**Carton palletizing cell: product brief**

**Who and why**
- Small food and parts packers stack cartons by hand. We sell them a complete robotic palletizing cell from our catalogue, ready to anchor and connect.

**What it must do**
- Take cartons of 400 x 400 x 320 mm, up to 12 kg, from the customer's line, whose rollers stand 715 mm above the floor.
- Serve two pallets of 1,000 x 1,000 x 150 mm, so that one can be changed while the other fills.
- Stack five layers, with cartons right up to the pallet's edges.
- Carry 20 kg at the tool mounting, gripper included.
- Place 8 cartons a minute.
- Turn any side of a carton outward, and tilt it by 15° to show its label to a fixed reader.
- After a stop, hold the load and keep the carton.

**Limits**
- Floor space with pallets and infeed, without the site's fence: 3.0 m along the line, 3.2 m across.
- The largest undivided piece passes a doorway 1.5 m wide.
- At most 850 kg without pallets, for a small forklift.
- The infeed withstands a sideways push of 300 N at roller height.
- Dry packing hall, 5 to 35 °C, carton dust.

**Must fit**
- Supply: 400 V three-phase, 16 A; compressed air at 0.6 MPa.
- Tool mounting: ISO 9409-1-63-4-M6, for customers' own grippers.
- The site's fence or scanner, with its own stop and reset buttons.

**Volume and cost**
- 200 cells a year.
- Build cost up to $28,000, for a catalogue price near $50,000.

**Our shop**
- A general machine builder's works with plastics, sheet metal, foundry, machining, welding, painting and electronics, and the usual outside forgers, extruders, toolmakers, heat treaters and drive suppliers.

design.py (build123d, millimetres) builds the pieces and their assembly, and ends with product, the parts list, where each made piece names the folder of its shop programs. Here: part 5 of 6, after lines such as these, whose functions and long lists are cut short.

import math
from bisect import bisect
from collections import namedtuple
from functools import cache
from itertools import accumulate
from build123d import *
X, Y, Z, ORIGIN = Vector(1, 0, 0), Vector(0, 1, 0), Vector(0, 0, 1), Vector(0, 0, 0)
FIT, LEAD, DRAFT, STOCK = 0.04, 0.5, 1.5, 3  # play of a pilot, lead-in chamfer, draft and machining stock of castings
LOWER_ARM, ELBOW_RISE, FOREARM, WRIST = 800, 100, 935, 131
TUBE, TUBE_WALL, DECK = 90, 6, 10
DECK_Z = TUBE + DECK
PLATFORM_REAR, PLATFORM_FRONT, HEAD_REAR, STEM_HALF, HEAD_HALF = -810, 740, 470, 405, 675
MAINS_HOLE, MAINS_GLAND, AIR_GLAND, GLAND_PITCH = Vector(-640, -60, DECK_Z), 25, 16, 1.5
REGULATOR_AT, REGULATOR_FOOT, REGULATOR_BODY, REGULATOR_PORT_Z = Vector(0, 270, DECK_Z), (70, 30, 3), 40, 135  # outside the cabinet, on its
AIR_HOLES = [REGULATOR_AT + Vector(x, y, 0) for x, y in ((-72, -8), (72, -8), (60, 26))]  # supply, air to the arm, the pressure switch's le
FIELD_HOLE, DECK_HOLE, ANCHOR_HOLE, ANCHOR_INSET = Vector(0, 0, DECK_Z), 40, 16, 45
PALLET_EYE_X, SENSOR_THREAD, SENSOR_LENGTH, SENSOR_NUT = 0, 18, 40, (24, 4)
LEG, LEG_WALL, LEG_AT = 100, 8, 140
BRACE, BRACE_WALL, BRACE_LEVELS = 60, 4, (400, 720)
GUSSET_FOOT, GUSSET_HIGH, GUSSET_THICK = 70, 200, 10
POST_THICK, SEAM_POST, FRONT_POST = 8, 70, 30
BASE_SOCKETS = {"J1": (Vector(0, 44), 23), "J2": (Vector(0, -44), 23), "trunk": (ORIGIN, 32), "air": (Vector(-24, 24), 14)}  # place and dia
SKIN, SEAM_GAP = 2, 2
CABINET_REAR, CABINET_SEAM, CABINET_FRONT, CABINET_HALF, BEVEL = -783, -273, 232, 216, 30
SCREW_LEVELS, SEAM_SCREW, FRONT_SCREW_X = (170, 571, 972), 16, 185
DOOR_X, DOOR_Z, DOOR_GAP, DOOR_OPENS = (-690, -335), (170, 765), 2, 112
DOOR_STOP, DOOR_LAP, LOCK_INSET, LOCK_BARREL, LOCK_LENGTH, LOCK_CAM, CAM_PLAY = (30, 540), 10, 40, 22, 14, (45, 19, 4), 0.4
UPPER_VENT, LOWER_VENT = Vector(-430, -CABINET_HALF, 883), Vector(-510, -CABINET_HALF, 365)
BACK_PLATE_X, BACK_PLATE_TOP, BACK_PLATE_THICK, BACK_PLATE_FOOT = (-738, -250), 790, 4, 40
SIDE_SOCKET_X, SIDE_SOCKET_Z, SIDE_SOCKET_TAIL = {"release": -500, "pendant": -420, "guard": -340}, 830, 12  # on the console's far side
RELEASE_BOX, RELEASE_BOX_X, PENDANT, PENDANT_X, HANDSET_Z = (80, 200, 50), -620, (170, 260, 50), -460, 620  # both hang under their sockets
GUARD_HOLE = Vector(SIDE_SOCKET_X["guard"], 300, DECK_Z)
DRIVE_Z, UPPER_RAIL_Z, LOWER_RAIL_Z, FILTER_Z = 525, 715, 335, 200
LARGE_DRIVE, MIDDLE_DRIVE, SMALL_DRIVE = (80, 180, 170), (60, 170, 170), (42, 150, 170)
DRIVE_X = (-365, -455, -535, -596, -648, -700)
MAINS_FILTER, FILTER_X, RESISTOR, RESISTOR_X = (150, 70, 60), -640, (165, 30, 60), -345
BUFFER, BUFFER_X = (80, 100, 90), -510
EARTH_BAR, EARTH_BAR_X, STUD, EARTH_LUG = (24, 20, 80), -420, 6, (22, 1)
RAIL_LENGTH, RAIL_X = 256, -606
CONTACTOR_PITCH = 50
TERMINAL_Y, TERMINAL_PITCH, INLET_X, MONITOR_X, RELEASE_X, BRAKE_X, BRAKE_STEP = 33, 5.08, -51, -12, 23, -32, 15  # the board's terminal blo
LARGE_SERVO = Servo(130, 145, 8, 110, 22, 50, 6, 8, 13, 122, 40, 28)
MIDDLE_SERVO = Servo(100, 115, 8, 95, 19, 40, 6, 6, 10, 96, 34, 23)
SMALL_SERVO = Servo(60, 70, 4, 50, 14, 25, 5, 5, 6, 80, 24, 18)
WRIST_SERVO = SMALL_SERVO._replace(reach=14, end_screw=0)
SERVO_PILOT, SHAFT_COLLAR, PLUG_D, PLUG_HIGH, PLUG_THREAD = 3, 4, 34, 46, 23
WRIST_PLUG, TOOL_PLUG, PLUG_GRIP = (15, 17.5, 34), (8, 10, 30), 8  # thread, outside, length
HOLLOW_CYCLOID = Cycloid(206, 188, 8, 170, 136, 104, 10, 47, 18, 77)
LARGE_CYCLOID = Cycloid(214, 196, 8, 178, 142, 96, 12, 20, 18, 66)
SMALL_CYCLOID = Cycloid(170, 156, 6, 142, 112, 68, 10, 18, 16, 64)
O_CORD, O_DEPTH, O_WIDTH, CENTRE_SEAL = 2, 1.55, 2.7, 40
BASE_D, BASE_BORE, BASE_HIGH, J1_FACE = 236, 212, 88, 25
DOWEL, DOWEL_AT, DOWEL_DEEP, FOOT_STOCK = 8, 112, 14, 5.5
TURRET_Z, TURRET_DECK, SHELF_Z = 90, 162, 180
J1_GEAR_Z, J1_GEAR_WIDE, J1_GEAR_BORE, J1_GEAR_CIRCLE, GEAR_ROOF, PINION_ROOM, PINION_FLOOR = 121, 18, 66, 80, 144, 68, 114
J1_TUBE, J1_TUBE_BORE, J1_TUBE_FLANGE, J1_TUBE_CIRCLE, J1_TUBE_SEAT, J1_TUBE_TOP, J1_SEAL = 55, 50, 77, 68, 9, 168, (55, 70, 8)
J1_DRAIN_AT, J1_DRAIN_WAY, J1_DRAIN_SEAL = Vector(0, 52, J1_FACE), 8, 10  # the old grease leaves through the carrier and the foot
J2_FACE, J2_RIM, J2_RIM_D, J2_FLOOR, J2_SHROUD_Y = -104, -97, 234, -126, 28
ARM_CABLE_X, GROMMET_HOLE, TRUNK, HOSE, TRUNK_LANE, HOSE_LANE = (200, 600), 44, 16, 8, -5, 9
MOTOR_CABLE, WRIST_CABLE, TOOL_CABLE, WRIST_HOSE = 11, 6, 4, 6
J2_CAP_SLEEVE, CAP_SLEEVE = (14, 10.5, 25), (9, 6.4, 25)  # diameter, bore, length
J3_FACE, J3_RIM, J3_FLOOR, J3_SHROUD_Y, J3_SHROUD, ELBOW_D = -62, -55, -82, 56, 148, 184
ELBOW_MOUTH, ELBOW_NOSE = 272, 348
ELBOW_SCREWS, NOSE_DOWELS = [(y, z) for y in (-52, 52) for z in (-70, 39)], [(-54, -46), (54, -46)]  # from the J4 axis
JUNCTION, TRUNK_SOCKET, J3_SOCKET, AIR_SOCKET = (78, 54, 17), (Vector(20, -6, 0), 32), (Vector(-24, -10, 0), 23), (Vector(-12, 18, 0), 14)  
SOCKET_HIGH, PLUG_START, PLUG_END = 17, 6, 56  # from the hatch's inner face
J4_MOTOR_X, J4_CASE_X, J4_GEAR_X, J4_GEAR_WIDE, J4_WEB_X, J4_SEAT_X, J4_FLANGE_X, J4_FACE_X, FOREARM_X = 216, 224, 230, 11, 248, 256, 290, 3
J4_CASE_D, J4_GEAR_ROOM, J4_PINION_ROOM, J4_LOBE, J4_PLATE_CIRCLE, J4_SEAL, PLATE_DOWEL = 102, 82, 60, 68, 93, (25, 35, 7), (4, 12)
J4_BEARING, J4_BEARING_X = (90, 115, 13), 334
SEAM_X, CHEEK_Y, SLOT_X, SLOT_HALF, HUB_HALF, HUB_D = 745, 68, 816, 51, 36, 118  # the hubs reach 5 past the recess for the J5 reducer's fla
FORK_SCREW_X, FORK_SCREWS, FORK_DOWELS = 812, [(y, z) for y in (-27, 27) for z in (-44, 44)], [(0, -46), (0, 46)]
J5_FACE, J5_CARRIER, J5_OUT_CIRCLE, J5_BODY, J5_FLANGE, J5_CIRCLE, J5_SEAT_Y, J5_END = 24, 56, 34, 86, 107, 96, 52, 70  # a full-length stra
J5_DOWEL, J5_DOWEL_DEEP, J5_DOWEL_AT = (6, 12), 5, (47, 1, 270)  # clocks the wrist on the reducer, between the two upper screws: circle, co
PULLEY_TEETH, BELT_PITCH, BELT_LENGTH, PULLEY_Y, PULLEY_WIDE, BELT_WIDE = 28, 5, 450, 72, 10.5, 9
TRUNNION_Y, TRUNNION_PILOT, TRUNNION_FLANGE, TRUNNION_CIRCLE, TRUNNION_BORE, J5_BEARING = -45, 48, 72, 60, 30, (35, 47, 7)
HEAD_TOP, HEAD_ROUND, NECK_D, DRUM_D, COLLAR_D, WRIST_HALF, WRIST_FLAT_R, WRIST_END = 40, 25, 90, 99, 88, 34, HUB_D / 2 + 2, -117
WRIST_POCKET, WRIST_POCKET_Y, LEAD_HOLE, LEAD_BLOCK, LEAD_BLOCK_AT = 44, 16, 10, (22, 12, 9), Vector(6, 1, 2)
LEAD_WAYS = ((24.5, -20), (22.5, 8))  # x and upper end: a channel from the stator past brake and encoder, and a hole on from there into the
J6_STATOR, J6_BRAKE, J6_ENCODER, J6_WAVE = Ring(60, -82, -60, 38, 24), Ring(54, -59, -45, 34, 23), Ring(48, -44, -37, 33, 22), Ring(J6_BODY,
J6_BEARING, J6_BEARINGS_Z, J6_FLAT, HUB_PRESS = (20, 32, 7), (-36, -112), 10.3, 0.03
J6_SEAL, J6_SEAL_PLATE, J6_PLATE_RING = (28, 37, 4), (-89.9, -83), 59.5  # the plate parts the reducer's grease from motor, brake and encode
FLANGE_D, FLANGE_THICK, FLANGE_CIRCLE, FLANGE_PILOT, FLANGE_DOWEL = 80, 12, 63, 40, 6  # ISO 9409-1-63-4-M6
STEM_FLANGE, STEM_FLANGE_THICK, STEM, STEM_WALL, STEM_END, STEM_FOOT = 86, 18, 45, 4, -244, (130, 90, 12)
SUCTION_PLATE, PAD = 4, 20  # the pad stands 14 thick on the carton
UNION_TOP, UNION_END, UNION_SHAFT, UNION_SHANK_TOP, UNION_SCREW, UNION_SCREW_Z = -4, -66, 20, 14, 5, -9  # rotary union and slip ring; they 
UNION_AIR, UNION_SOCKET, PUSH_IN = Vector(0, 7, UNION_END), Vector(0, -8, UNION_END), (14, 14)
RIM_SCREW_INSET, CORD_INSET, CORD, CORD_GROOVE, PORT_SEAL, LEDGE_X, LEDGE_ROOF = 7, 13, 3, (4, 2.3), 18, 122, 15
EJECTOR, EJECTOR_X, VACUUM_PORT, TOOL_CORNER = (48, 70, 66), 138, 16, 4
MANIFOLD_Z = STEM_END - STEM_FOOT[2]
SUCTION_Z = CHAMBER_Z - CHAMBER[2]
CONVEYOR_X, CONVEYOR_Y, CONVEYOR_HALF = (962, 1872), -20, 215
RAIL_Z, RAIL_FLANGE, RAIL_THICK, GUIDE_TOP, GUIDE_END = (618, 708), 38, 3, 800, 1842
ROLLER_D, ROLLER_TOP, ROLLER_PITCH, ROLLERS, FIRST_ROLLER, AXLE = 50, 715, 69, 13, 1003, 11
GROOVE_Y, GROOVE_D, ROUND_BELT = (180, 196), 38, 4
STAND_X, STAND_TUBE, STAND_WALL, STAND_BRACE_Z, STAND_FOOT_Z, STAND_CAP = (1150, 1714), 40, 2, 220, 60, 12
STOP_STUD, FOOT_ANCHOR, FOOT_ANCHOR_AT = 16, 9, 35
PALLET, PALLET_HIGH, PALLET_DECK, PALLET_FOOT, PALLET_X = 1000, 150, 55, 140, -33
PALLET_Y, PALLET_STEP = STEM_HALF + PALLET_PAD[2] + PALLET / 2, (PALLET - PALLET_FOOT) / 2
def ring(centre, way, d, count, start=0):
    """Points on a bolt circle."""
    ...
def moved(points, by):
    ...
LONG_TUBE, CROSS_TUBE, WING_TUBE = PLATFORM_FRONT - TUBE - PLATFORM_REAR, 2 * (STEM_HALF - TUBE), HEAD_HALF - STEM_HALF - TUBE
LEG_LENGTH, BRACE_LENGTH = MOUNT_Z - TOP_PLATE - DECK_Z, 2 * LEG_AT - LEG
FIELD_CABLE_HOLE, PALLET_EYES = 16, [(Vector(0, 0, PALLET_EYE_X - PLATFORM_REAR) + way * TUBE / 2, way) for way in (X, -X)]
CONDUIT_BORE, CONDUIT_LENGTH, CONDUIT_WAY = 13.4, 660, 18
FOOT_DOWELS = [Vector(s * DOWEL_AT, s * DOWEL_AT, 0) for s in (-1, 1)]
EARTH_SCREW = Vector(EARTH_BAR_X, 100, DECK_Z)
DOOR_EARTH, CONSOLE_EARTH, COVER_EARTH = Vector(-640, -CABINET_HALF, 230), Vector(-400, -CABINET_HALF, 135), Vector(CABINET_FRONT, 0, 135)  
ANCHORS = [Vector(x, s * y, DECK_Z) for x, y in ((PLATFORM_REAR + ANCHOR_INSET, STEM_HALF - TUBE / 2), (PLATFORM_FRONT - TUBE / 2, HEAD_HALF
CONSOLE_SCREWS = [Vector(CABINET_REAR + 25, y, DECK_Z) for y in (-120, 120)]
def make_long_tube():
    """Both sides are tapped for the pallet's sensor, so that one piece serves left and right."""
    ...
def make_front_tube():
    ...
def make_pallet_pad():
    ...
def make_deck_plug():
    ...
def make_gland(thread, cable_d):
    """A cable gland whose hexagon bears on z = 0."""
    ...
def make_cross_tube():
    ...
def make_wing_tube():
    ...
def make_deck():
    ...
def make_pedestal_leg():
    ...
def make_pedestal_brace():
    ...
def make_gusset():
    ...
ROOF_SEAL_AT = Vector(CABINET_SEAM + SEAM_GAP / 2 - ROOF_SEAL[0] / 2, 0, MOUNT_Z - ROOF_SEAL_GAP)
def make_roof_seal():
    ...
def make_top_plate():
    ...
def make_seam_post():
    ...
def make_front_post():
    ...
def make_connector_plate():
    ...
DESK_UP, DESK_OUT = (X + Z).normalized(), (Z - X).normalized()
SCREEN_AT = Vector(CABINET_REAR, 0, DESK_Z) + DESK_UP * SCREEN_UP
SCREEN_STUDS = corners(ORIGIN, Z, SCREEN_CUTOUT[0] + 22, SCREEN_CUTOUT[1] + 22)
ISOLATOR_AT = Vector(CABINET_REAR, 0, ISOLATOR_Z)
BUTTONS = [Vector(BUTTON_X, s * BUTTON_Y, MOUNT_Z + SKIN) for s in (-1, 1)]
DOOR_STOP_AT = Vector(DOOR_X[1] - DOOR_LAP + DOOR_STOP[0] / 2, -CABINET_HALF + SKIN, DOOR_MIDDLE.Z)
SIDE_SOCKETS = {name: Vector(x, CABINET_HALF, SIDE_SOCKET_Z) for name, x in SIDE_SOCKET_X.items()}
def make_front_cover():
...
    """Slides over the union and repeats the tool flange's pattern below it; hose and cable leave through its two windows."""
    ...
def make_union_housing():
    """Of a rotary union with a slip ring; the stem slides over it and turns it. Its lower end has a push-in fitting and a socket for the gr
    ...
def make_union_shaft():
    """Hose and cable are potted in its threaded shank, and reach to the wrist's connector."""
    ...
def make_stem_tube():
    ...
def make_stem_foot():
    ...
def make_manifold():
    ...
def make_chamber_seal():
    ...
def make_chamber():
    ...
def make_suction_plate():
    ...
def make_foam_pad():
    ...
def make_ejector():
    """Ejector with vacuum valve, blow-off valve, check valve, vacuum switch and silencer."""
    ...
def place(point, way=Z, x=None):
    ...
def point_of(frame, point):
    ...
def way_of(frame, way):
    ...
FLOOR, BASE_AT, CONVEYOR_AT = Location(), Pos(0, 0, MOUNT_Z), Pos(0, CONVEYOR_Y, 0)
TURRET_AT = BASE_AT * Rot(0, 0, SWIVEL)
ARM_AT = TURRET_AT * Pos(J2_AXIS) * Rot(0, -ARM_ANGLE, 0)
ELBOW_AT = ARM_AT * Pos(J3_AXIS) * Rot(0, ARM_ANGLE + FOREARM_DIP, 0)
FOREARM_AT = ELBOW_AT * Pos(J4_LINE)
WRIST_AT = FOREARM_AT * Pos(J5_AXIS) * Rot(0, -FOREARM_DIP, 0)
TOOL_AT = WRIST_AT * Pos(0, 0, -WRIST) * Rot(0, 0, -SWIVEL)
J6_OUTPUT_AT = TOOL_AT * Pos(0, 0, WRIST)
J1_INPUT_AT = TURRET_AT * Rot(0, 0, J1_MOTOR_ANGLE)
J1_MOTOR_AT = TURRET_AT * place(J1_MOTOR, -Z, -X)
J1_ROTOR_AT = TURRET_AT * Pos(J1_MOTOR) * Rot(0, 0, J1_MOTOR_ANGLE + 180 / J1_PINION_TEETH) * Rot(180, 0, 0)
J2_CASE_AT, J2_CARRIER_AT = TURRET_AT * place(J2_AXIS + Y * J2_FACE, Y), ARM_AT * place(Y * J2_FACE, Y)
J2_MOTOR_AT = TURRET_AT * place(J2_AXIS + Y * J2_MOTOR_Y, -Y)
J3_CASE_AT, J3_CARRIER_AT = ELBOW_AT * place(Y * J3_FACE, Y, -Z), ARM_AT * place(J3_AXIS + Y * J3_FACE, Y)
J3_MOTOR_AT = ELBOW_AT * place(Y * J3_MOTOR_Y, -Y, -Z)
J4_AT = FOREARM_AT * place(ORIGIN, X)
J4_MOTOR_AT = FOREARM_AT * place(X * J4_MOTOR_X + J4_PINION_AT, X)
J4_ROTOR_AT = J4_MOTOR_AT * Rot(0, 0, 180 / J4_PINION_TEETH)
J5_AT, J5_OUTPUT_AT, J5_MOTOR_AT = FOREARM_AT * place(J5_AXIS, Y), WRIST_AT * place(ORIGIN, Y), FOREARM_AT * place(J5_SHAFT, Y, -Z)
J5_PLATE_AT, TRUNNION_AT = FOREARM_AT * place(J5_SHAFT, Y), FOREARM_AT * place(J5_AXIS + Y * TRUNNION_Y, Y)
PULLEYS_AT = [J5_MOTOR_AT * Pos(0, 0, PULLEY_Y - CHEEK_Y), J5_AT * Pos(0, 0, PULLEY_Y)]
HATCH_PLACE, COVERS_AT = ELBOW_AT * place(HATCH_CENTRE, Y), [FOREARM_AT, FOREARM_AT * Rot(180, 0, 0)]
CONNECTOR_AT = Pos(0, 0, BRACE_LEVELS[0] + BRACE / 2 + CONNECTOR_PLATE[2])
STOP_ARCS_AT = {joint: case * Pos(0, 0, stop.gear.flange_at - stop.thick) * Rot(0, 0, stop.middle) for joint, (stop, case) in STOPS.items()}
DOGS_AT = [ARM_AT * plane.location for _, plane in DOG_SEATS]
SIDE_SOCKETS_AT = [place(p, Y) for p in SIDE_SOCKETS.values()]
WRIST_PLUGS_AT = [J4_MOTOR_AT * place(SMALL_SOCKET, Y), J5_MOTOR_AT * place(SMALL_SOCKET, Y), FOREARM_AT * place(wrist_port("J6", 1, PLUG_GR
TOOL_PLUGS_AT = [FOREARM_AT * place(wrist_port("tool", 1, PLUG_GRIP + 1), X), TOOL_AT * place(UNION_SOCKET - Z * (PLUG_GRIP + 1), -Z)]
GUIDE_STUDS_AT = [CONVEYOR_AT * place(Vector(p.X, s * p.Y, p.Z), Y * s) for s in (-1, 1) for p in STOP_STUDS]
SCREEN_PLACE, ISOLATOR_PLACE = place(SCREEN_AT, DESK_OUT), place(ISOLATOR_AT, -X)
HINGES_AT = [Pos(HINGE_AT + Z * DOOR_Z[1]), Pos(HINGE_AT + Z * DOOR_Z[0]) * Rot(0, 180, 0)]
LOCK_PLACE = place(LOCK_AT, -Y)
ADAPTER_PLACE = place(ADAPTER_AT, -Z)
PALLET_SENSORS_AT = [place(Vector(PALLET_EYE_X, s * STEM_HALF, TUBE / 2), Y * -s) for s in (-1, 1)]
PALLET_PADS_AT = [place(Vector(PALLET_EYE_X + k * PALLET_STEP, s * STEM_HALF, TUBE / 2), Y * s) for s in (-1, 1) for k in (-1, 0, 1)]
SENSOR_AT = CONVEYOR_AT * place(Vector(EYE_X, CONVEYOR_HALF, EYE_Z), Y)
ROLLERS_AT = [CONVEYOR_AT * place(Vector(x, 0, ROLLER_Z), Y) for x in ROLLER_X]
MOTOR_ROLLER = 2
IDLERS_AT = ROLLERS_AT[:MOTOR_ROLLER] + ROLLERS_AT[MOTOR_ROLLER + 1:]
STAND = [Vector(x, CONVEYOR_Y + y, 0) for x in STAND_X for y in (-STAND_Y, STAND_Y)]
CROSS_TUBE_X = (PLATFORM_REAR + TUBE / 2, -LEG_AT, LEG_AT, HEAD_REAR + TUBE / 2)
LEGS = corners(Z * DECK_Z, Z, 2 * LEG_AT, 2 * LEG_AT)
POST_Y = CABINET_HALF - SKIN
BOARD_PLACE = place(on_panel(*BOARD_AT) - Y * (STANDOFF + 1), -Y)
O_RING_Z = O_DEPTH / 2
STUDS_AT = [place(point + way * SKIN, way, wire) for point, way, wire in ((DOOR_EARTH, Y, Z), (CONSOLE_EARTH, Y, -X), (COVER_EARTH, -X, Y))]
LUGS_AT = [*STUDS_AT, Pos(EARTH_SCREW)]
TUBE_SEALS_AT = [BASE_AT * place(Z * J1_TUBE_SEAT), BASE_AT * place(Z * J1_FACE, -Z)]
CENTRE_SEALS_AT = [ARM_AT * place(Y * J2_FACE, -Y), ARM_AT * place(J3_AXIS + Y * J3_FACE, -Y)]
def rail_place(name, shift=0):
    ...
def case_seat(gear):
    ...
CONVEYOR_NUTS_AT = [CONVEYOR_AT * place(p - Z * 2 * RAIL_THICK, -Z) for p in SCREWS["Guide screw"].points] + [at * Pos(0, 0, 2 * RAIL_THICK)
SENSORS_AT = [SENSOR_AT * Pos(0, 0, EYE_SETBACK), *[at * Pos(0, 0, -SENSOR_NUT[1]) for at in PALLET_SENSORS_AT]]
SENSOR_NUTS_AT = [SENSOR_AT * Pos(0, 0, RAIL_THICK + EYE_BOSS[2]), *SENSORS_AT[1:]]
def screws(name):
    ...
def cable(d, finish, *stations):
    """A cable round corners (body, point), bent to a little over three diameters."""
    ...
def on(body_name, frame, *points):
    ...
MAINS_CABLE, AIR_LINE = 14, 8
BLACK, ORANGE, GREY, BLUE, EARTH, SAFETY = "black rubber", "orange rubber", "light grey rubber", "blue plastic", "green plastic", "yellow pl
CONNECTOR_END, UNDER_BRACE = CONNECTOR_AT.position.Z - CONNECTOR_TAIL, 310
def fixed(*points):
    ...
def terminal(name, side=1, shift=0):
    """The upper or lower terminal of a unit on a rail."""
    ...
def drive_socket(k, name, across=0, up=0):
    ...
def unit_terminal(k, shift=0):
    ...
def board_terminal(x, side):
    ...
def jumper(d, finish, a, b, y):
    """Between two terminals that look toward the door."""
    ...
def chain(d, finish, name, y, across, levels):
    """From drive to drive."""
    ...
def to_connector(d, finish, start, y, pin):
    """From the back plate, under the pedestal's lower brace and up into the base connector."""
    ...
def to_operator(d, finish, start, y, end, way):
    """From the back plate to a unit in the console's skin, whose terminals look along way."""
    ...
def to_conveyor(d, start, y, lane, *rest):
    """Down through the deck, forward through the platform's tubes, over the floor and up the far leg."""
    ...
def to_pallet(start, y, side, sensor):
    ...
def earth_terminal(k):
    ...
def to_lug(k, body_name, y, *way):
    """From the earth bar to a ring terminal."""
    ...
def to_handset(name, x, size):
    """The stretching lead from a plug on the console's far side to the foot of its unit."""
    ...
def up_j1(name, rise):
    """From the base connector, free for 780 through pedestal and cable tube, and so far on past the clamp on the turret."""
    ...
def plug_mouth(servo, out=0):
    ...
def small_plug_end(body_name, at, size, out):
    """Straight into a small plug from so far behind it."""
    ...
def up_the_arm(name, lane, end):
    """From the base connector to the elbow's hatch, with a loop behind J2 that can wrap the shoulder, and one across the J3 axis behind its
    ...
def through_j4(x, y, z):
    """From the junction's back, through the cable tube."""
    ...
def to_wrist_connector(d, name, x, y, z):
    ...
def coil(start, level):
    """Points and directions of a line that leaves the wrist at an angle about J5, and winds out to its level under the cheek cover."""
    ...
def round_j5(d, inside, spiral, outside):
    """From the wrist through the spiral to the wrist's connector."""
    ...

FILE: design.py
def from_union(x):
    """From the union's shank up the guard tube, which stands still."""
    return on("wrist", WRIST_AT, (x, 0, UNION_SHANK_TOP - WRIST), (x, 0, J6_BORE_END))


def to_ejector(d, start, side, drop):
    """Down the stem and round a loop in the manifold, which pays out 140 so that the gripper can be lowered and unplugged."""
    z, end = MANIFOLD_Z - drop, EJECTOR_X - EJECTOR[0] / 2
    return cable(d, BLACK, *on("tool", TOOL_AT, start, (0, start.Y, z), (-130, -side * 28, z), (-130, side * 38, z), (30, side * 38, z), (end - 30, start.Y, z), (end, start.Y, z)))


def j6_lead(ring_size, x, y):
    """A flat lead from motor, brake or encoder up the channel to the lead block."""
    end, (hole, _) = LEAD_BLOCK_AT + Vector(LEAD_BLOCK[0] / 2, 1.5, y), LEAD_WAYS[1]
    return cable(2, BLACK, *on("wrist", WRIST_AT, (x, y, ring_size.high), (x, y, -34), (hole + 2, y, -22), (hole + 2, y, end.Z), end))


def under_deck(hole, lane):
    """Down through a gland, and up through the hole under the pedestal."""
    return (hole.X, hole.Y, TUBE / 2), (*lane, TUBE / 2)


def harness():
    isolator, fan = ISOLATOR_AT + X * (SKIN + 68), LOWER_VENT + Y * 62
    start, stop = moved(BUTTONS, Z * -(SKIN + 53))
    roller_end = Vector(ROLLER_X[MOTOR_ROLLER], CONVEYOR_Y + CONVEYOR_HALF + 9, ROLLER_Z)
    sensor_end, port = point_of(SENSORS_AT[0], Z * SENSOR_LENGTH), REGULATOR_AT + Vector(0, REGULATOR_Y, REGULATOR_PORT_Z)
    (supply, feed, switch), half = AIR_HOLES, X * REGULATOR_BODY / 2
    j3_plug, j4_outlet = point_of(HATCH_PLACE, J3_SOCKET[0] + Z * PLUG_END), Vector(-32, -22, -JUNCTION[2])
    release, pendant, guard = moved(SIDE_SOCKETS.values(), Y * -SIDE_SOCKET_TAIL)
    guard_plug = SIDE_SOCKETS["guard"] + Y * PLUG_END
    motor_pins = [(x, y) for y in (-18, -32, -46) for x in (8, -8)]
    return [
        cable(MAINS_CABLE, BLACK, *fixed((MAINS_HOLE.X, MAINS_HOLE.Y, 8), (MAINS_HOLE.X, MAINS_HOLE.Y, 300), (MAINS_HOLE.X, -14, isolator.Z - 18), isolator + Vector(0, -14, -18))),
        cable(10, BLACK, *fixed(isolator + Vector(0, 0, 18), isolator + Vector(40, 0, 18), (isolator.X + 40, -45, 440), (terminal("Breaker").X, -45, terminal("Breaker").Z), terminal("Breaker"))),
        jumper(10, BLACK, terminal("Breaker", -1), unit_terminal(6, -50), 70),
        jumper(10, BLACK, unit_terminal(6, 50), terminal("Contactor", -1), 60),
        jumper(10, BLACK, terminal("Contactor", 1, -10), terminal("Contactor", 1, CONTACTOR_PITCH + 10), 85),
        jumper(10, BLACK, terminal("Contactor", -1, CONTACTOR_PITCH), drive_socket(0, "mains", -8, 8), -45),
        *chain(10, BLACK, "mains", -30, 8, (-8, 8)), *chain(8, ORANGE, "link", -24, 8, (-8, 8)),
        jumper(8, ORANGE, drive_socket(0, "link", -8, 8), unit_terminal(7), -60),
        *[jumper(4, BLUE, terminal("Contactor", -1, shift - 14), unit_terminal(7, lane), y) for shift, lane, y in ((0, -66, 14), (CONTACTOR_PITCH, -72, 20))],
        jumper(4, BLUE, unit_terminal(7, -56), terminal("Power supply", -1, 28), 38),
        jumper(6, BLUE, terminal("Power supply", -1, -20), unit_terminal(9, -20), 65), jumper(4, GREY, unit_terminal(9, 20), terminal("Controller", -1, 20), -61),
        jumper(6, BLACK, terminal("Breaker", -1, 18), terminal("Power supply", -1), 40),
        to_operator(4, EARTH, earth_terminal(5), -40, isolator + Vector(0, 14, -18), X),
        jumper(4, EARTH, earth_terminal(4), unit_terminal(6), 50),
        to_lug(0, "door", 30, (DOOR_X[0] + 90, -110, 320)), to_lug(1, "frame", 60), to_lug(2, "frame", 80, (-300, 50, COVER_EARTH.Z)), to_lug(3, "frame", EARTH_SCREW.Y),
        jumper(4, BLUE, terminal("Power supply", 1, -20), terminal("Controller", -1, -20), -75),
        jumper(4, BLUE, terminal("Power supply", 1, -10), terminal("PLC", -1, -20), -82),
        jumper(4, BLUE, terminal("Power supply"), terminal("Safety relay", -1), -89),
        jumper(4, BLUE, terminal("Safety relay", 1, 7), board_terminal(INLET_X, -1), 30),
        jumper(4, BLUE, terminal("Safety relay", -1, -7), terminal("Contactor", 1, 10), -103),
        jumper(4, BLUE, terminal("Safety relay", -1, 7), terminal("Contactor", 1, CONTACTOR_PITCH - 10), -110),
        *[jumper(4, SAFETY, terminal("Contactor", -1, shift + 16), terminal("Safety relay", -1, lane), y) for shift, lane, y in ((0, -16, -117), (CONTACTOR_PITCH, -12, -96))],
        jumper(5, SAFETY, terminal("Safety relay", -1, 16), drive_socket(0, "control", 8, -8), -40), *chain(5, SAFETY, "control", -12, -8, (-8, -8)),
        jumper(4, BLUE, terminal("Power supply", 1, 10), drive_socket(5, "control", -8, -8), -68),
        jumper(4, SAFETY, terminal("Safety relay", 1, -16), terminal("Controller", 1, -20), 55), jumper(4, SAFETY, terminal("Safety relay", 1, -8), terminal("PLC", 1, 10), 75),
        jumper(4, BLUE, terminal("Power supply", 1, 24), terminal("Release battery", -1), -54), jumper(4, BLUE, terminal("Release battery"), release - Z * 6, 65),
        jumper(4, SAFETY, terminal("Safety relay", 1, 20), release - X * 6, 72), to_connector(8, GREY, release + Vector(3, 0, 3), -92, (8, 30)),
        jumper(5, SAFETY, terminal("Safety relay", 1, -20), pendant - Z * 4, 22), jumper(5, GREY, terminal("Controller", 1, 10), pendant + Z * 4, 8),
        jumper(8, SAFETY, terminal("Safety relay", 1, 11), guard, -4),
        cable(8, BLACK, *fixed(guard_plug, (GUARD_HOLE.X, GUARD_HOLE.Y, guard_plug.Z), (GUARD_HOLE.X, GUARD_HOLE.Y, 8))),
        to_handset("release", RELEASE_BOX_X, RELEASE_BOX), to_handset("pendant", PENDANT_X, PENDANT),
        jumper(6, GREY, terminal("Controller", 1, 29), board_terminal(MONITOR_X - 3 * TERMINAL_PITCH, 1), 38),
        jumper(4, GREY, terminal("Controller"), terminal("PLC"), 70),
        jumper(6, GREY, terminal("Controller", 1, 20), board_terminal(RELEASE_X - 2 * TERMINAL_PITCH, 1), 50),
        jumper(4, GREY, terminal("Controller", -1), drive_socket(5, "control", -8, 8), 10), *chain(4, GREY, "control", -7, -8, (8, 8)),
        to_operator(5, SAFETY, terminal("Safety relay"), 60, stop, -Z),
        to_operator(4, SAFETY, terminal("Safety relay", 1, 16), 48, start + X * 8, -Z),
        to_operator(5, GREY, terminal("PLC", 1, 20), 40, start, -Z),
        to_operator(5, GREY, terminal("PLC", 1, -20), 20, SCREEN_AT - DESK_OUT * 36, -DESK_OUT),
        cable(4, BLUE, *fixed(terminal("Power supply", -1, 20), (terminal("Power supply").X + 20, 0, terminal("Power supply", -1).Z), (DOOR_X[0] + 30, -120, 250), (DOOR_X[0] + 30, -185, 330)),
              *on("door", FLOOR, (fan.X - 110, fan.Y + 30, fan.Z), fan + Y * 30, fan)),
        *[to_connector(d, ORANGE, drive_socket(k, "motor"), -28 - 10 * k, motor_pins[k]) for k, d in enumerate((11, 11, 9, 6, 6, 6))],
        *[to_connector(3, GREY, board_terminal(BRAKE_X + BRAKE_STEP * k, -1), 44 - 4 * k, (0, 48 - 4 * k)) for k in range(6)],
        to_connector(4, GREY, terminal("PLC", -1, 20), -14, (-8, 0)),
        cable(AIR_LINE, BLUE, *fixed((supply.X, supply.Y, 8), (supply.X, supply.Y, port.Z), port - half)),
        cable(AIR_LINE, BLUE, *fixed(port + half, (feed.X, feed.Y, port.Z), *under_deck(feed, (9, 7)), (9, 7, CONNECTOR_END))),
        cable(5, GREY, *fixed(port + half + Vector(0, 12, 14), (switch.X, switch.Y, port.Z + 14), *under_deck(switch, (9, -7)), (9, -7, 205), (-250, -20, 205), (terminal("PLC").X + 28, -152, terminal("PLC", -1).Z), terminal("PLC", -1, 28))),
        to_conveyor(6, terminal("PLC", -1), -120, -3, roller_end + Vector(0, 55, -70), roller_end + Y * 55, roller_end),
        to_conveyor(4, terminal("PLC", -1, 10), -128, 3, roller_end + Vector(0, 70, -70), sensor_end + Y * 35, sensor_end),
        *[to_pallet(terminal("PLC", -1, 4 * side - 10), 5 * side - 142, side, sensor) for side, sensor in zip((-1, 1), SENSORS_AT[1:])],
        cable(MOTOR_CABLE, BLACK, *up_j1("J1", 52), *on("turret", J1_MOTOR_AT, plug_mouth(LARGE_SERVO, 78), plug_mouth(LARGE_SERVO))),
        cable(MOTOR_CABLE, BLACK, *up_j1("J2", 95), *on("turret", J2_MOTOR_AT, plug_mouth(LARGE_SERVO, 62), plug_mouth(LARGE_SERVO))),
        cable(TRUNK, BLACK, *up_the_arm("trunk", TRUNK_LANE, TRUNK_SOCKET[0] + Z * PLUG_END)),
        cable(HOSE, BLACK, *up_the_arm("air", HOSE_LANE, AIR_SOCKET[0] + Z * SOCKET_HIGH)),
        cable(J3_CABLE, BLACK, ("elbow", j3_plug), ("elbow", j3_plug + way_of(ELBOW_AT, Y * 34)), *on("elbow", J3_MOTOR_AT, plug_mouth(MIDDLE_SERVO, 72) - Z * 77, plug_mouth(MIDDLE_SERVO, 72), plug_mouth(MIDDLE_SERVO))),
        cable(WRIST_CABLE, BLACK, *on("elbow", HATCH_PLACE, j4_outlet, j4_outlet - Z * 25), *small_plug_end("elbow", WRIST_PLUGS_AT[0], WRIST_PLUG, 30)),
        cable(WRIST_CABLE, BLACK, *through_j4(174, 4.5, 4), *small_plug_end("forearm", WRIST_PLUGS_AT[1], WRIST_PLUG, 30)),
        to_wrist_connector(WRIST_CABLE, "J6", 160, -3, 5), to_wrist_connector(HOSE, "air", 160, -3.5, -3.5), to_wrist_connector(TOOL_CABLE, "tool", 174, 4.5, -4),
        round_j5(WRIST_CABLE, [], coil(20, -73), small_plug_end("forearm", WRIST_PLUGS_AT[2], WRIST_PLUG, 25)),
        round_j5(WRIST_HOSE, from_union(2.2), coil(130, -67), on("forearm", FOREARM_AT, wrist_port("air", 1, 55), wrist_port("air", 1, PLUG_GRIP + 1))),
        round_j5(TOOL_CABLE, from_union(-2.8), coil(-82, -61), small_plug_end("forearm", TOOL_PLUGS_AT[0], TOOL_PLUG, 20)),
        j6_lead(J6_STATOR, 28.2, 0), j6_lead(J6_BRAKE, 25.5, 2.5), j6_lead(J6_ENCODER, 22.5, -2.5),
        to_ejector(HOSE, UNION_AIR - Z * PUSH_IN[1], 1, 26), to_ejector(TOOL_CABLE, UNION_SOCKET - Z * (TOOL_PLUG[2] + 1), -1, 17),
    ]


if __name__ == "__main__":
    long_tube, cross_tube, wing_tube, leg, brace, gusset = make_long_tube(), make_cross_tube(), make_wing_tube(), make_pedestal_leg(), make_pedestal_brace(), make_gusset()
    seam_post, front_post, frame_leaf, door_leaf, screen_nut, button_contacts = make_seam_post(), make_front_post(), make_frame_leaf(), make_door_leaf(), make_nut(4, 7, 3.2), make_button_contacts()
    button, large_drive, small_drive, rail, contactor, standoff = make_button(), make_drive(LARGE_DRIVE), make_drive(SMALL_DRIVE), make_rail(), make_rail_unit("Contactor"), make_standoff()
    large_stator, large_rotor, large_brake, large_encoder = make_stator(LARGE_SERVO), make_rotor(LARGE_SERVO), make_brake(LARGE_SERVO), make_encoder(LARGE_SERVO)
    small_stator, small_brake, small_encoder, plug, pulley = make_stator(SMALL_SERVO), make_brake(SMALL_SERVO), make_encoder(SMALL_SERVO), make_motor_plug(), make_pulley()
    motor_seal, grommet = make_o_ring(LARGE_SERVO.pilot), make_grommet(GROMMET_WALL, GROMMET_HOLE, (0, -TRUNK_LANE, TRUNK), (0, -HOSE_LANE, HOSE))
    foot_dowel, dowel, pallet, light_sensor = make_dowel(DOWEL, 24), make_dowel(FLANGE_DOWEL, 20), make_pallet(), make_light_sensor()
    stand_leg, long_brace, cross_brace, leg_cap, leg_nut = make_stand_leg(), make_long_brace(), make_cross_brace(), make_leg_cap(), make_leg_nut()
    levelling_foot, lock_nut, roller, roller_axle, round_belt = make_levelling_foot(), make_nut(12, 18, 10.8), make_roller(), make_roller_axle(), make_round_belt()
    cheek_cover, tube_grommet, axis_z = make_cheek_cover(), make_grommet(TUBE_WALL, SENSOR_THREAD, (0, 0, 11)), TUBE / 2
    earth_stud, earth_lug, nylon_nut, centre_seal = make_stud(12), make_earth_lug(), make_nylon_nut(), make_o_ring(CENTRE_SEAL)
    guide_stud, pallet_pad, deck_plug, air_gland, cleat = make_stud(STOP_STUD), make_pallet_pad(), make_deck_plug(), make_gland(AIR_GLAND, AIR_LINE), make_cleat()
    sensor_nut, plate_dowel, j6_inner, j6_outer = make_nut(SENSOR_THREAD, *SENSOR_NUT), make_dowel(*PLATE_DOWEL), make_inner_ring(J6_BEARING), make_outer_ring(J6_BEARING)
    trunk_plug, round_plug, wrist_plug, tool_plug = make_straight_plug(TRUNK_SOCKET[1]), make_straight_plug(PLUG_THREAD), make_small_plug(WRIST_PLUG), make_small_plug(TOOL_PLUG)
    side_socket, housing_nut, tube_seal = make_side_socket(), make_nut(LOCK_BARREL, 27, 5), make_o_ring(J1_TUBE)

    assembly = Compound(children=[
        place(Vector(PLATFORM_FRONT - axis_z, -HEAD_HALF, axis_z), Y, Z) * make_front_tube(),  # Front tube-1
        *[place(Vector(PLATFORM_REAR, s * (STEM_HALF - axis_z), axis_z), X, Y) * long_tube for s in (-1, 1)],  # Long tube
        *[at * pallet_pad for at in PALLET_PADS_AT],  # Pallet pad
        *[place(Vector(x, -CROSS_TUBE / 2, axis_z), Y, Z) * cross_tube for x in CROSS_TUBE_X],  # Cross tube
        *[place(Vector(HEAD_REAR + axis_z, s * STEM_HALF, axis_z), Y * s, X) * wing_tube for s in (-1, 1)],  # Wing tube
        *[place(Vector(HEAD_REAR, s * (HEAD_HALF - axis_z), axis_z), X, -Z) * wing_tube for s in (-1, 1)],  # Wing tube
        place(Vector(PLATFORM_FRONT, 0, axis_z), -X) * make_sleeve(FIELD_CABLE_HOLE - FIT, CONDUIT_BORE, CONDUIT_LENGTH),  # Conduit-1
        *[at * Pos(0, 0, TUBE) * tube_grommet for at in PALLET_SENSORS_AT],  # Tube grommet
        FLOOR * make_deck(),  # Deck-1
        Pos(MAINS_HOLE) * make_gland(MAINS_GLAND, MAINS_CABLE),  # Mains gland-1
        *[Pos(p) * air_gland for p in AIR_HOLES],  # Air gland
        Pos(GUARD_HOLE) * air_gland,  # Guard gland-1
        Pos(REGULATOR_AT) * make_air_regulator(),  # Air regulator-1
        ADAPTER_PLACE * make_tool_adapter(),  # Tool adapter-1
        *[Pos(p) * deck_plug for p in ANCHORS],  # Deck plug
        *[Pos(p) * cleat for p in CONSOLE_SCREWS],  # Cleat
        Pos(FIELD_HOLE) * make_grommet(DECK, DECK_HOLE, (0, 0, DECK_HOLE - 6)),  # Deck grommet-1
        *[Pos(p) * leg for p in LEGS],  # Pedestal leg
        *[Rot(0, 0, 90 * k) * place(Vector(-BRACE_LENGTH / 2, LEG_AT, z), X, -Z) * brace for z in BRACE_LEVELS for k in range(4)],  # Pedestal brace
        *[place(Vector(-LEG_AT - LEG / 2, s * LEG_AT - GUSSET_THICK / 2, DECK_Z), Y, -X) * gusset for s in (-1, 1)],  # Gusset
        *[place(Vector(CABINET_SEAM, y, 0), -Y) * seam_post for y in (POST_THICK - POST_Y, POST_Y)],  # Seam post
        *[place(Vector(FRONT_SCREW_X, y, 0), -Y) * front_post for y in (POST_THICK - POST_Y, POST_Y)],  # Front post
        FLOOR * make_top_plate(),  # Top plate-1
        *[BASE_AT * Pos(p - Z * DOWEL_DEEP) * foot_dowel for p in FOOT_DOWELS],  # Foot dowel
        Pos(ROOF_SEAL_AT) * make_roof_seal(),  # Roof seal-1
        CONNECTOR_AT * make_connector_plate(),  # Connector plate-1
        CONNECTOR_AT * make_base_connector(),  # Base connector-1
        *[CONNECTOR_AT * Pos(BASE_SOCKETS[name][0]) * round_plug for name in ("J1", "J2")],  # Base plug
        FLOOR * make_front_cover(),  # Front cover-1
        FLOOR * make_top_cover(),  # Top cover-1
        FLOOR * make_console_back(),  # Console back-1
        FLOOR * make_door_side(),  # Door side-1
        FLOOR * make_plain_side(),  # Plain side-1
        FLOOR * make_console_top(),  # Console top-1
        FLOOR * make_door(),  # Door-1
        FLOOR * make_door_seal(),  # Door seal-1
        *[at * frame_leaf for at in HINGES_AT],  # Frame leaf
        *[at * door_leaf for at in HINGES_AT],  # Door leaf
        place(DOOR_STOP_AT, Y) * make_door_stop(),  # Door stop-1
        LOCK_PLACE * make_lock_housing(),  # Lock housing-1
        LOCK_PLACE * make_lock_insert(),  # Lock insert-1
        LOCK_PLACE * Pos(0, 0, -SKIN - 5) * housing_nut,  # Housing nut-1
        LOCK_PLACE * make_lock_cam(),  # Lock cam-1
        place(UPPER_VENT, -Y) * make_exit_filter(),  # Exit filter-1
        place(LOWER_VENT, -Y) * make_filter_fan(),  # Filter fan-1
        SCREEN_PLACE * make_screen(),  # Screen-1
        *[SCREEN_PLACE * Pos(p - Z * (SKIN + 3.2)) * screen_nut for p in SCREEN_STUDS],  # Screen nut
        Pos(BUTTONS[0]) * button,  # Start button-1
        Pos(BUTTONS[1]) * button,  # Stop button-1
        *[Pos(p) * button_contacts for p in BUTTONS],  # Contact block
        ISOLATOR_PLACE * make_isolator_plate(),  # Isolator plate-1
        ISOLATOR_PLACE * Rot(0, 0, 90) * make_isolator_handle(),  # Isolator handle-1
        ISOLATOR_PLACE * make_isolator_switch(),  # Isolator switch-1
        *[at * side_socket for at in SIDE_SOCKETS_AT],  # Side socket
        *[at * Pos(0, 0, -SKIN - 5) * housing_nut for at in SIDE_SOCKETS_AT],  # Housing nut
        *[at * round_plug for at in SIDE_SOCKETS_AT],  # Side plug
        place(Vector(RELEASE_BOX_X, CABINET_HALF, HANDSET_Z), Y, -X) * make_release_box(),  # Release box-1
        place(Vector(PENDANT_X, CABINET_HALF, HANDSET_Z), Y, -X) * make_pendant(),  # Pendant-1
        FLOOR * make_back_plate(),  # Back plate-1
        *[place(on_panel(x, DRIVE_Z), -Y) * large_drive for x in DRIVE_X[:2]],  # Large drive
        place(on_panel(DRIVE_X[2], DRIVE_Z), -Y) * make_drive(MIDDLE_DRIVE),  # Middle drive-1
        *[place(on_panel(x, DRIVE_Z), -Y) * small_drive for x in DRIVE_X[3:]],  # Small drive
        place(on_panel(*TABBED[6][:2]), -Y) * make_panel_unit(MAINS_FILTER),  # Mains filter-1
        place(on_panel(*TABBED[7][:2]), -Y) * make_panel_unit(RESISTOR),  # Braking resistor-1
        place(on_panel(*TABBED[8][:2]), -Y) * make_panel_unit(EARTH_BAR),  # Earth bar-1
        place(on_panel(*TABBED[9][:2]), -Y) * make_panel_unit(BUFFER),  # Buffer module-1
        *[at * Pos(0, 0, -SKIN) * earth_stud for at in STUDS_AT],  # Earth stud
        *[at * earth_lug for at in LUGS_AT],  # Earth lug
        *[at * Pos(0, 0, EARTH_LUG[1]) * nylon_nut for at in STUDS_AT],  # Earth nut
        *[place(on_panel(RAIL_X, z), -Y) * rail for z in (UPPER_RAIL_Z, LOWER_RAIL_Z)],  # DIN rail
        rail_place("Controller") * make_rail_unit("Controller"),  # Controller-1
        rail_place("PLC") * make_rail_unit("PLC"),  # PLC-1
        rail_place("Safety relay") * make_rail_unit("Safety relay"),  # Safety relay-1
        rail_place("Release battery") * make_rail_unit("Release battery"),  # Release battery-1
        rail_place("Breaker") * make_rail_unit("Breaker"),  # Breaker-1
        *[rail_place("Contactor", shift) * contactor for shift in (0, CONTACTOR_PITCH)],  # Contactor

        rail_place("Power supply") * make_rail_unit("Power supply"),  # Power supply-1
        *[place(p + Y * BACK_PLATE_THICK, -Y) * standoff for p in BOARD_POSTS],  # Standoff
        BOARD_PLACE * make_brake_board(),  # Brake board-1

        BASE_AT * make_base(),  # Base-1
        BASE_AT * Pos(0, 0, J1_TUBE_SEAT - 4) * make_j1_cable_tube(),  # J1 cable tube-1
        *[at * Pos(0, 0, O_RING_Z) * centre_seal for at in CENTRE_SEALS_AT],  # Centre O-ring
        *[at * Pos(0, 0, O_RING_Z) * tube_seal for at in TUBE_SEALS_AT],  # Tube O-ring
        BASE_AT * Pos(J1_DRAIN_AT - Z * O_RING_Z) * make_o_ring(J1_DRAIN_SEAL),  # Drain O-ring-1
        BASE_AT * place(J1_BLOCK_AT, X) * make_j1_stop_block(),  # J1 stop block-1
        BASE_AT * Pos(0, 0, J1_FACE) * make_j1_carrier(),  # J1 carrier-1
        TURRET_AT * Pos(0, 0, J1_FACE) * make_cycloid_case(HOLLOW_CYCLOID),  # J1 case-1
        STOP_ARCS_AT["J1"] * make_j1_stop_arc(),  # J1 stop arc-1
        J1_INPUT_AT * Pos(0, 0, J1_FACE) * make_j1_input(),  # J1 input-1
        J1_INPUT_AT * Pos(0, 0, J1_GEAR_Z) * make_j1_gear(),  # J1 centre gear-1
        TURRET_AT * make_turret(),  # Turret-1
        TURRET_AT * Pos(CLAMP_CENTRE) * make_harness_clamp(),  # Harness clamp-1
        TURRET_AT * Pos(CLAMP_CENTRE) * make_clamp_insert(),  # Clamp insert-1
        TURRET_AT * place(Z * (GEAR_ROOF + J1_SEAL[2]), -Z) * make_lip_seal(J1_SEAL),  # J1 lip seal-1
        TURRET_AT * Pos(0, 0, TURRET_Z + O_RING_Z) * make_o_ring(HOLLOW_CYCLOID.case),  # Case O-ring-1
        J2_CASE_AT * Pos(case_seat(LARGE_CYCLOID)) * make_o_ring(LARGE_CYCLOID.case),  # J2 case O-ring-1
        *[at * Pos(0, 0, O_RING_Z) * motor_seal for at in (J1_MOTOR_AT, J2_MOTOR_AT)],  # Motor O-ring
        *[at * large_stator for at in (J1_MOTOR_AT, J2_MOTOR_AT)],  # Large stator
        *[at * large_rotor for at in (J1_ROTOR_AT, J2_MOTOR_AT)],  # Large rotor
        *[at * large_brake for at in (J1_MOTOR_AT, J2_MOTOR_AT)],  # Large brake
        *[at * large_encoder for at in (J1_MOTOR_AT, J2_MOTOR_AT)],  # Large encoder
        *[at * place(socket_at(servo), Y) * plug for at, servo in ((J1_MOTOR_AT, LARGE_SERVO), (J2_MOTOR_AT, LARGE_SERVO), (J3_MOTOR_AT, MIDDLE_SERVO))],  # Motor plug
        J1_ROTOR_AT * make_j1_pinion(),  # J1 pinion-1
        J1_ROTOR_AT * Pos(0, 0, LARGE_SERVO.reach + 1) * make_end_washer(LARGE_SERVO),  # J1 end washer-1
        J2_CASE_AT * make_cycloid_case(LARGE_CYCLOID),  # J2 case-1
        STOP_ARCS_AT["J2"] * make_j2_stop_arc(),  # J2 stop arc-1
        J2_CARRIER_AT * make_cycloid_carrier(LARGE_CYCLOID, LARGE_SERVO.shaft + 16),  # J2 carrier-1
        J2_CASE_AT * make_input_gear(LARGE_CYCLOID, LARGE_SERVO),  # J2 input gear-1
        ARM_AT * make_lower_arm(),  # Lower arm-1
        DOGS_AT[0] * make_j2_stop_dog(),  # J2 stop dog-1
        DOGS_AT[1] * make_j3_stop_dog(),  # J3 stop dog-1
        ARM_AT * place(Y * J2_FLOOR, -Y) * make_j2_clamp_ring(),  # J2 clamp ring-1
        ARM_AT * place(J3_AXIS + Y * J3_FLOOR, -Y) * make_j3_clamp_ring(),  # J3 clamp ring-1
        *[ARM_AT * place(p, Y) * grommet for p in GROMMET_SEATS],  # Arm grommet
        ARM_AT * place(Y * J2_FLOOR, -Y) * make_j2_cap(),  # J2 cap-1
        ARM_AT * place(Y * J2_FLOOR, -Y) * make_sleeve(*J2_CAP_SLEEVE),  # J2 cap sleeve-1
        ARM_AT * place(J3_AXIS + Y * J3_FLOOR, -Y) * make_j3_cap(),  # J3 cap-1
        ARM_AT * place(J3_AXIS + Y * J3_FLOOR, -Y) * make_sleeve(*CAP_SLEEVE),  # Cap sleeve-1

        ELBOW_AT * make_elbow_housing(),  # Elbow housing-1
        J3_CASE_AT * make_cycloid_case(SMALL_CYCLOID),  # J3 case-1
        STOP_ARCS_AT["J3"] * make_j3_stop_arc(),  # J3 stop arc-1
        J3_CARRIER_AT * make_cycloid_carrier(SMALL_CYCLOID, MIDDLE_SERVO.shaft + 16),  # J3 carrier-1
        J3_CASE_AT * make_input_gear(SMALL_CYCLOID, MIDDLE_SERVO),  # J3 input gear-1
        J3_CASE_AT * Pos(case_seat(SMALL_CYCLOID)) * make_o_ring(SMALL_CYCLOID.case),  # J3 case O-ring-1
        J3_MOTOR_AT * Pos(0, 0, O_RING_Z) * make_o_ring(MIDDLE_SERVO.pilot),  # J3 motor O-ring-1
        J3_MOTOR_AT * make_stator(MIDDLE_SERVO),  # J3 stator-1
        J3_MOTOR_AT * make_rotor(MIDDLE_SERVO),  # J3 rotor-1
        J3_MOTOR_AT * make_brake(MIDDLE_SERVO),  # J3 brake-1
        J3_MOTOR_AT * make_encoder(MIDDLE_SERVO),  # J3 encoder-1
        HATCH_PLACE * make_elbow_hatch(),  # Elbow hatch-1
        HATCH_PLACE * make_junction(),  # Junction-1
        *[at * trunk_plug for at in (HATCH_PLACE * Pos(TRUNK_SOCKET[0]), CONNECTOR_AT * Pos(BASE_SOCKETS["trunk"][0]))],  # Trunk plug
        HATCH_PLACE * Pos(J3_SOCKET[0]) * round_plug,  # J3 lead plug-1
        *[FOREARM_AT * place(Vector(ELBOW_MOUTH - 10, y, z), X) * dowel for y, z in NOSE_DOWELS],  # Nose dowel
        *[FOREARM_AT * place(p + X * (J4_CASE_X - PLATE_DOWEL[1] / 2), X) * plate_dowel for p in J4_PLATE_DOWELS],  # Plate dowel
        FOREARM_AT * make_j4_gear_case(),  # J4 gear case-1
        FOREARM_AT * make_j4_motor_plate(),  # J4 motor plate-1
        J4_AT * Pos(0, 0, J4_MOTOR_X) * make_lip_seal(J4_SEAL),  # J4 lip seal-1
        J4_MOTOR_AT * small_stator,  # J4 stator-1
        J4_ROTOR_AT * make_rotor(SMALL_SERVO),  # J4 rotor-1
        J4_MOTOR_AT * small_brake,  # J4 brake-1
        J4_MOTOR_AT * small_encoder,  # J4 encoder-1
        J4_ROTOR_AT * make_j4_pinion(),  # J4 pinion-1
        J4_ROTOR_AT * Pos(0, 0, SMALL_SERVO.reach + 1) * make_end_washer(SMALL_SERVO),  # J4 end washer-1
        J4_AT * Pos(0, 0, J4_GEAR_X) * make_j4_gear(),  # J4 gear-1
        J4_AT * make_j4_spline(),  # J4 spline-1
        J4_AT * make_j4_output(),  # J4 output-1
        J4_AT * make_j4_input(),  # J4 wave generator-1
        FOREARM_AT * place(X * J4_TUBE_END, -X) * make_j4_cable_tube(),  # J4 cable tube-1
        J4_AT * make_j4_hub(),  # J4 hub-1
        J4_AT * Pos(0, 0, J4_BEARING_X) * make_inner_ring(J4_BEARING, floating=True),  # J4 inner ring-1
        J4_AT * Pos(0, 0, J4_BEARING_X) * make_outer_ring(J4_BEARING, floating=True),  # J4 outer ring-1

        FOREARM_AT * make_forearm(),  # Forearm-1
        *[FOREARM_AT * place(Vector(SEAM_X - 10, y, z), X) * dowel for y, z in FORK_DOWELS],  # Dowel
        FOREARM_AT * make_fork(),  # Fork-1
        *[at * cheek_cover for at in COVERS_AT],  # Cheek cover
        J5_PLATE_AT * make_j5_motor_plate(),  # J5 motor plate-1
        J5_MOTOR_AT * small_stator,  # J5 stator-1
        J5_MOTOR_AT * make_rotor(WRIST_SERVO),  # J5 rotor-1
        J5_MOTOR_AT * small_brake,  # J5 brake-1
        J5_MOTOR_AT * small_encoder,  # J5 encoder-1
        PULLEYS_AT[0] * pulley,  # Pulley-1
        PULLEYS_AT[1] * Pos(0, 0, PULLEY_WIDE) * Rot(180, 0, 0) * pulley,  # Pulley-2
        FOREARM_AT * place(Y * (PULLEY_Y + (PULLEY_WIDE - BELT_WIDE) / 2), Y) * make_belt(),  # J5 belt-1
        J5_AT * make_j5_spline(),  # J5 spline-1
        J5_OUTPUT_AT * make_j5_output(),  # J5 output-1
        J5_OUTPUT_AT * Pos(*ring(Z * (J5_FACE - J5_DOWEL_DEEP), Z, *J5_DOWEL_AT)) * make_dowel(*J5_DOWEL),  # Wrist dowel-1
        J5_AT * make_j5_input(),  # J5 wave generator-1
        TRUNNION_AT * make_trunnion(),  # Trunnion-1
        TRUNNION_AT * make_trunnion_liner(),  # Trunnion liner-1
        FOREARM_AT * make_wrist_connector(),  # Wrist connector-1
        *[at * wrist_plug for at in WRIST_PLUGS_AT],  # Wrist plug
        *[at * tool_plug for at in TOOL_PLUGS_AT],  # Tool plug
        J5_AT * Pos(0, 0, -WRIST_HALF) * make_inner_ring(J5_BEARING),  # J5 inner ring-1
        J5_AT * Pos(0, 0, -WRIST_HALF) * make_outer_ring(J5_BEARING),  # J5 outer ring-1
        WRIST_AT * make_wrist_body(),  # Wrist body-1
        WRIST_AT * Pos(0, 0, J6_BEARINGS_Z[0]) * j6_inner,  # J6 inner ring-1
        WRIST_AT * Pos(0, 0, J6_BEARINGS_Z[0]) * j6_outer,  # J6 outer ring-1
        WRIST_AT * Pos(0, 0, J6_BEARINGS_Z[1]) * j6_inner,  # J6 input inner ring-1
        J6_OUTPUT_AT * Pos(0, 0, J6_BEARINGS_Z[1]) * j6_outer,  # J6 input outer ring-1
        WRIST_AT * make_j6_ring(J6_ENCODER, J6_ENCODER_SCREWS, J6_BRAKE_SCREWS),  # J6 encoder-1
        WRIST_AT * make_j6_hub(J6_ENCODER),  # J6 code ring-1
        WRIST_AT * make_j6_ring(J6_BRAKE, J6_BRAKE_SCREWS),  # J6 brake-1
        WRIST_AT * make_j6_hub(J6_BRAKE),  # J6 brake hub-1
        WRIST_AT * make_j6_ring(J6_STATOR),  # J6 stator-1
        WRIST_AT * make_j6_hub(J6_STATOR),  # J6 magnet ring-1
        WRIST_AT * make_j6_shaft(),  # J6 shaft-1
        WRIST_AT * make_j6_lead_block(),  # J6 lead block-1
        WRIST_AT * make_j6_seal_plate(),  # J6 seal plate-1
        WRIST_AT * place(Z * J6_SEAL_Z, -Z) * make_lip_seal(J6_SEAL),  # J6 lip seal-1
        WRIST_AT * Pos(0, 0, J6_SEAL_PLATE[0] + O_WIDTH / 2) * make_o_ring(J6_PLATE_RING),  # J6 O-ring-1
        WRIST_AT * make_j6_spline(),  # J6 spline-1
        J6_OUTPUT_AT * make_j6_output(),  # J6 output-1
        WRIST_AT * make_j6_input(),  # J6 wave generator-1
        TOOL_AT * make_tool_flange(),  # Tool flange-1
        WRIST_AT * Pos(0, 0, J6_TUBE_FOOT - WRIST) * make_j6_guard_tube(),  # J6 guard tube-1
        WRIST_AT * Pos(0, 0, -WRIST) * make_union_shaft(),  # Union shaft-1
        TOOL_AT * make_union_housing(),  # Union housing-1

        TOOL_AT * Pos(FLANGE_PIN[0] - Z * 10) * dowel,  # Dowel-3
        TOOL_AT * make_stem_flange(),  # Stem flange-1
        TOOL_AT * Pos(0, 0, STEM_END) * make_stem_tube(),  # Stem tube-1
        TOOL_AT * make_stem_foot(),  # Stem foot-1
        TOOL_AT * make_manifold(),  # Manifold-1
        TOOL_AT * make_chamber(),  # Chamber-1
        TOOL_AT * Pos(0, 0, SUCTION_Z + CORD_GROOVE[1] / 2) * make_chamber_seal(),  # Chamber seal-1
        TOOL_AT * Pos(EJECTOR_AT - Z * O_RING_Z) * make_o_ring(PORT_SEAL),  # Port O-ring-1
        TOOL_AT * make_suction_plate(),  # Suction plate-1
        TOOL_AT * Pos(0, 0, SUCTION_Z - SUCTION_PLATE - PAD) * make_foam_pad(),  # Foam pad-1
        TOOL_AT * make_ejector(),  # Ejector-1
        Pos(TOOL_AT.position.X, CONVEYOR_Y, ROLLER_TOP) * make_carton(),  # Carton-1

        *[Pos(p + Z * (STAND_FOOT_Z + STAND_CAP)) * stand_leg for p in STAND],  # Stand leg
        *[Pos(p + Z * STAND_FOOT_Z) * leg_nut for p in STAND],  # Leg nut
        *[Pos(p + Z * (RAIL_Z[0] - STAND_CAP)) * leg_cap for p in STAND],  # Leg cap
        *[place(p + Vector(STAND_TUBE / 2, 0, STAND_BRACE_Z), X, -Z) * long_brace for p in STAND[:2]],  # Long brace
        *[place(p + Vector(0, STAND_TUBE / 2, z), Y, -Z) * cross_brace for z in (STAND_BRACE_Z, RAIL_Z[0] - STAND_TUBE) for p in STAND[::2]],  # Cross brace
        *[Pos(p) * levelling_foot for p in STAND],  # Levelling foot
        *[Pos(p + Z * (STAND_FOOT_Z - 10.8)) * lock_nut for p in STAND],  # Lock nut
        CONVEYOR_AT * make_near_rail(),  # Near rail-1
        CONVEYOR_AT * make_far_rail(),  # Far rail-1
        CONVEYOR_AT * make_near_guide(),  # Near guide-1
        CONVEYOR_AT * make_far_guide(),  # Far guide-1
        CONVEYOR_AT * make_end_stop(),  # End stop-1
        *[at * guide_stud for at in GUIDE_STUDS_AT],  # Guide stud
        SENSOR_AT * Pos(0, 0, RAIL_THICK) * make_sensor_boss(),  # Sensor boss-1
        *[at * nylon_nut for at in CONVEYOR_NUTS_AT],  # Conveyor nut
        *[at * roller for at in IDLERS_AT],  # Roller
        *[at * roller_axle for at in IDLERS_AT],  # Roller axle
        ROLLERS_AT[MOTOR_ROLLER] * roller,  # Motor roller-1
        ROLLERS_AT[MOTOR_ROLLER] * make_roller_motor(),  # Roller motor-1
        *[at * Pos(0, 0, GROOVE_Y[k % 2]) * round_belt for k, at in enumerate(ROLLERS_AT[:-1])],  # Round belt
        *[at * light_sensor for at in SENSORS_AT],  # Light sensor
        *[at * sensor_nut for at in SENSOR_NUTS_AT],  # Sensor nut
        *[Pos(PALLET_X, s * PALLET_Y, 0) * pallet for s in (-1, 1)],  # Pallet

        *screws("Near cover screw"),  # Near cover screw
        *screws("Far cover screw"),  # Far cover screw
        *screws("Top cover screw"),  # Top cover screw
        *screws("Cleat screw"),  # Cleat screw
        *screws("Regulator screw"),  # Regulator screw
        *screws("Adapter screw"),  # Adapter screw
        *screws("Panel foot screw"),  # Panel foot screw
        *screws("Panel post screw"),  # Panel post screw
        *screws("Earth screw"),  # Earth screw
        *screws("Cam screw"),  # Cam screw
        *screws("Unit screw"),  # Unit screw
        *screws("Rail screw"),  # Rail screw
        *screws("Board screw"),  # Board screw
        *screws("Connector screw"),  # Connector screw
        *screws("Foot bolt"),  # Foot bolt
        *screws("J1 carrier screw"),  # J1 carrier screw
        *screws("J1 tube screw"),  # J1 tube screw
        *screws("J1 block screw"),  # J1 block screw
        *screws("J1 drain plug"),  # J1 drain plug
        *screws("J1 case screw"),  # J1 case screw
        *screws("J1 stop screw"),  # J1 stop screw
        *screws("Harness clamp screw"),  # Harness clamp screw
        *screws("J1 gear screw"),  # J1 gear screw
        *screws("J1 pinion screw"),  # J1 pinion screw
        *screws("J1 motor screw"),  # J1 motor screw
        *screws("J1 grease plug"),  # J1 grease plug
        *screws("J2 case screw"),  # J2 case screw
        *screws("J2 stop screw"),  # J2 stop screw
        *screws("J2 motor screw"),  # J2 motor screw
        *screws("J2 input screw"),  # J2 input screw
        *screws("J2 carrier screw"),  # J2 carrier screw
        *screws("J2 drain plug"),  # J2 drain plug
        *screws("J2 cap screw"),  # J2 cap screw
        *screws("J2 dog screw"),  # J2 dog screw
        *screws("J3 dog screw"),  # J3 dog screw
        *screws("J3 carrier screw"),  # J3 carrier screw
        *screws("J3 cap screw"),  # J3 cap screw
        *screws("J3 drain plug"),  # J3 drain plug
        *screws("J3 case screw"),  # J3 case screw
        *screws("J3 stop screw"),  # J3 stop screw
        *screws("Equipment plug"),  # Equipment plug
        *screws("J3 motor screw"),  # J3 motor screw
        *screws("J3 input screw"),  # J3 input screw
        *screws("Hatch screw"),  # Hatch screw
        *screws("Junction screw"),  # Junction screw
        *screws("Nose screw"),  # Nose screw
        *screws("J4 spline screw"),  # J4 spline screw
        *screws("J4 plate screw"),  # J4 plate screw
        *screws("J4 motor screw"),  # J4 motor screw
        *screws("J4 through screw"),  # J4 through screw
        *screws("J4 gear screw"),  # J4 gear screw
        *screws("J4 pinion screw"),  # J4 pinion screw
        *screws("J4 output screw"),  # J4 output screw
        *screws("J4 hub screw"),  # J4 hub screw
        *screws("J4 grease plug"),  # J4 grease plug
        *screws("J4 drain plug"),  # J4 drain plug
        *screws("J4 tube screw"),  # J4 tube screw
        *screws("Fork screw"),  # Fork screw
        *screws("J5 motor screw"),  # J5 motor screw
        *screws("J5 plate screw"),  # J5 plate screw
        *screws("J5 spline screw"),  # J5 spline screw
        *screws("Trunnion screw"),  # Trunnion screw
        *screws("Belt cover screw"),  # Belt cover screw
        *screws("Cable cover screw"),  # Cable cover screw
        *screws("Motor pulley screw"),  # Motor pulley screw
        *screws("Wrist pulley screw"),  # Wrist pulley screw
        *screws("J5 output screw"),  # J5 output screw
        *screws("J6 spline screw"),  # J6 spline screw
        *screws("J6 brake screw"),  # J6 brake screw
        *screws("J6 encoder screw"),  # J6 encoder screw
        *screws("Lead block screw"),  # Lead block screw
        *screws("Wrist connector screw"),  # Wrist connector screw
        *screws("J6 output screw"),  # J6 output screw
        *screws("Union screw"),  # Union screw
        *screws("Tool screw"),  # Tool screw
        *screws("Stem screw"),  # Stem screw
        *screws("Manifold screw"),  # Manifold screw
        *screws("Ejector screw"),  # Ejector screw
        *screws("Suction plate screw"),  # Suction plate screw
        *screws("Stand screw"),  # Stand screw
        *screws("Guide screw"),  # Guide screw
    ])

    def one(*names):
        return [f"{name}-1" for name in names]

    def some(name, *numbers):
        return [f"{name}-{k}" for k in numbers]

    def every(name, count):
        return some(name, *range(1, count + 1))
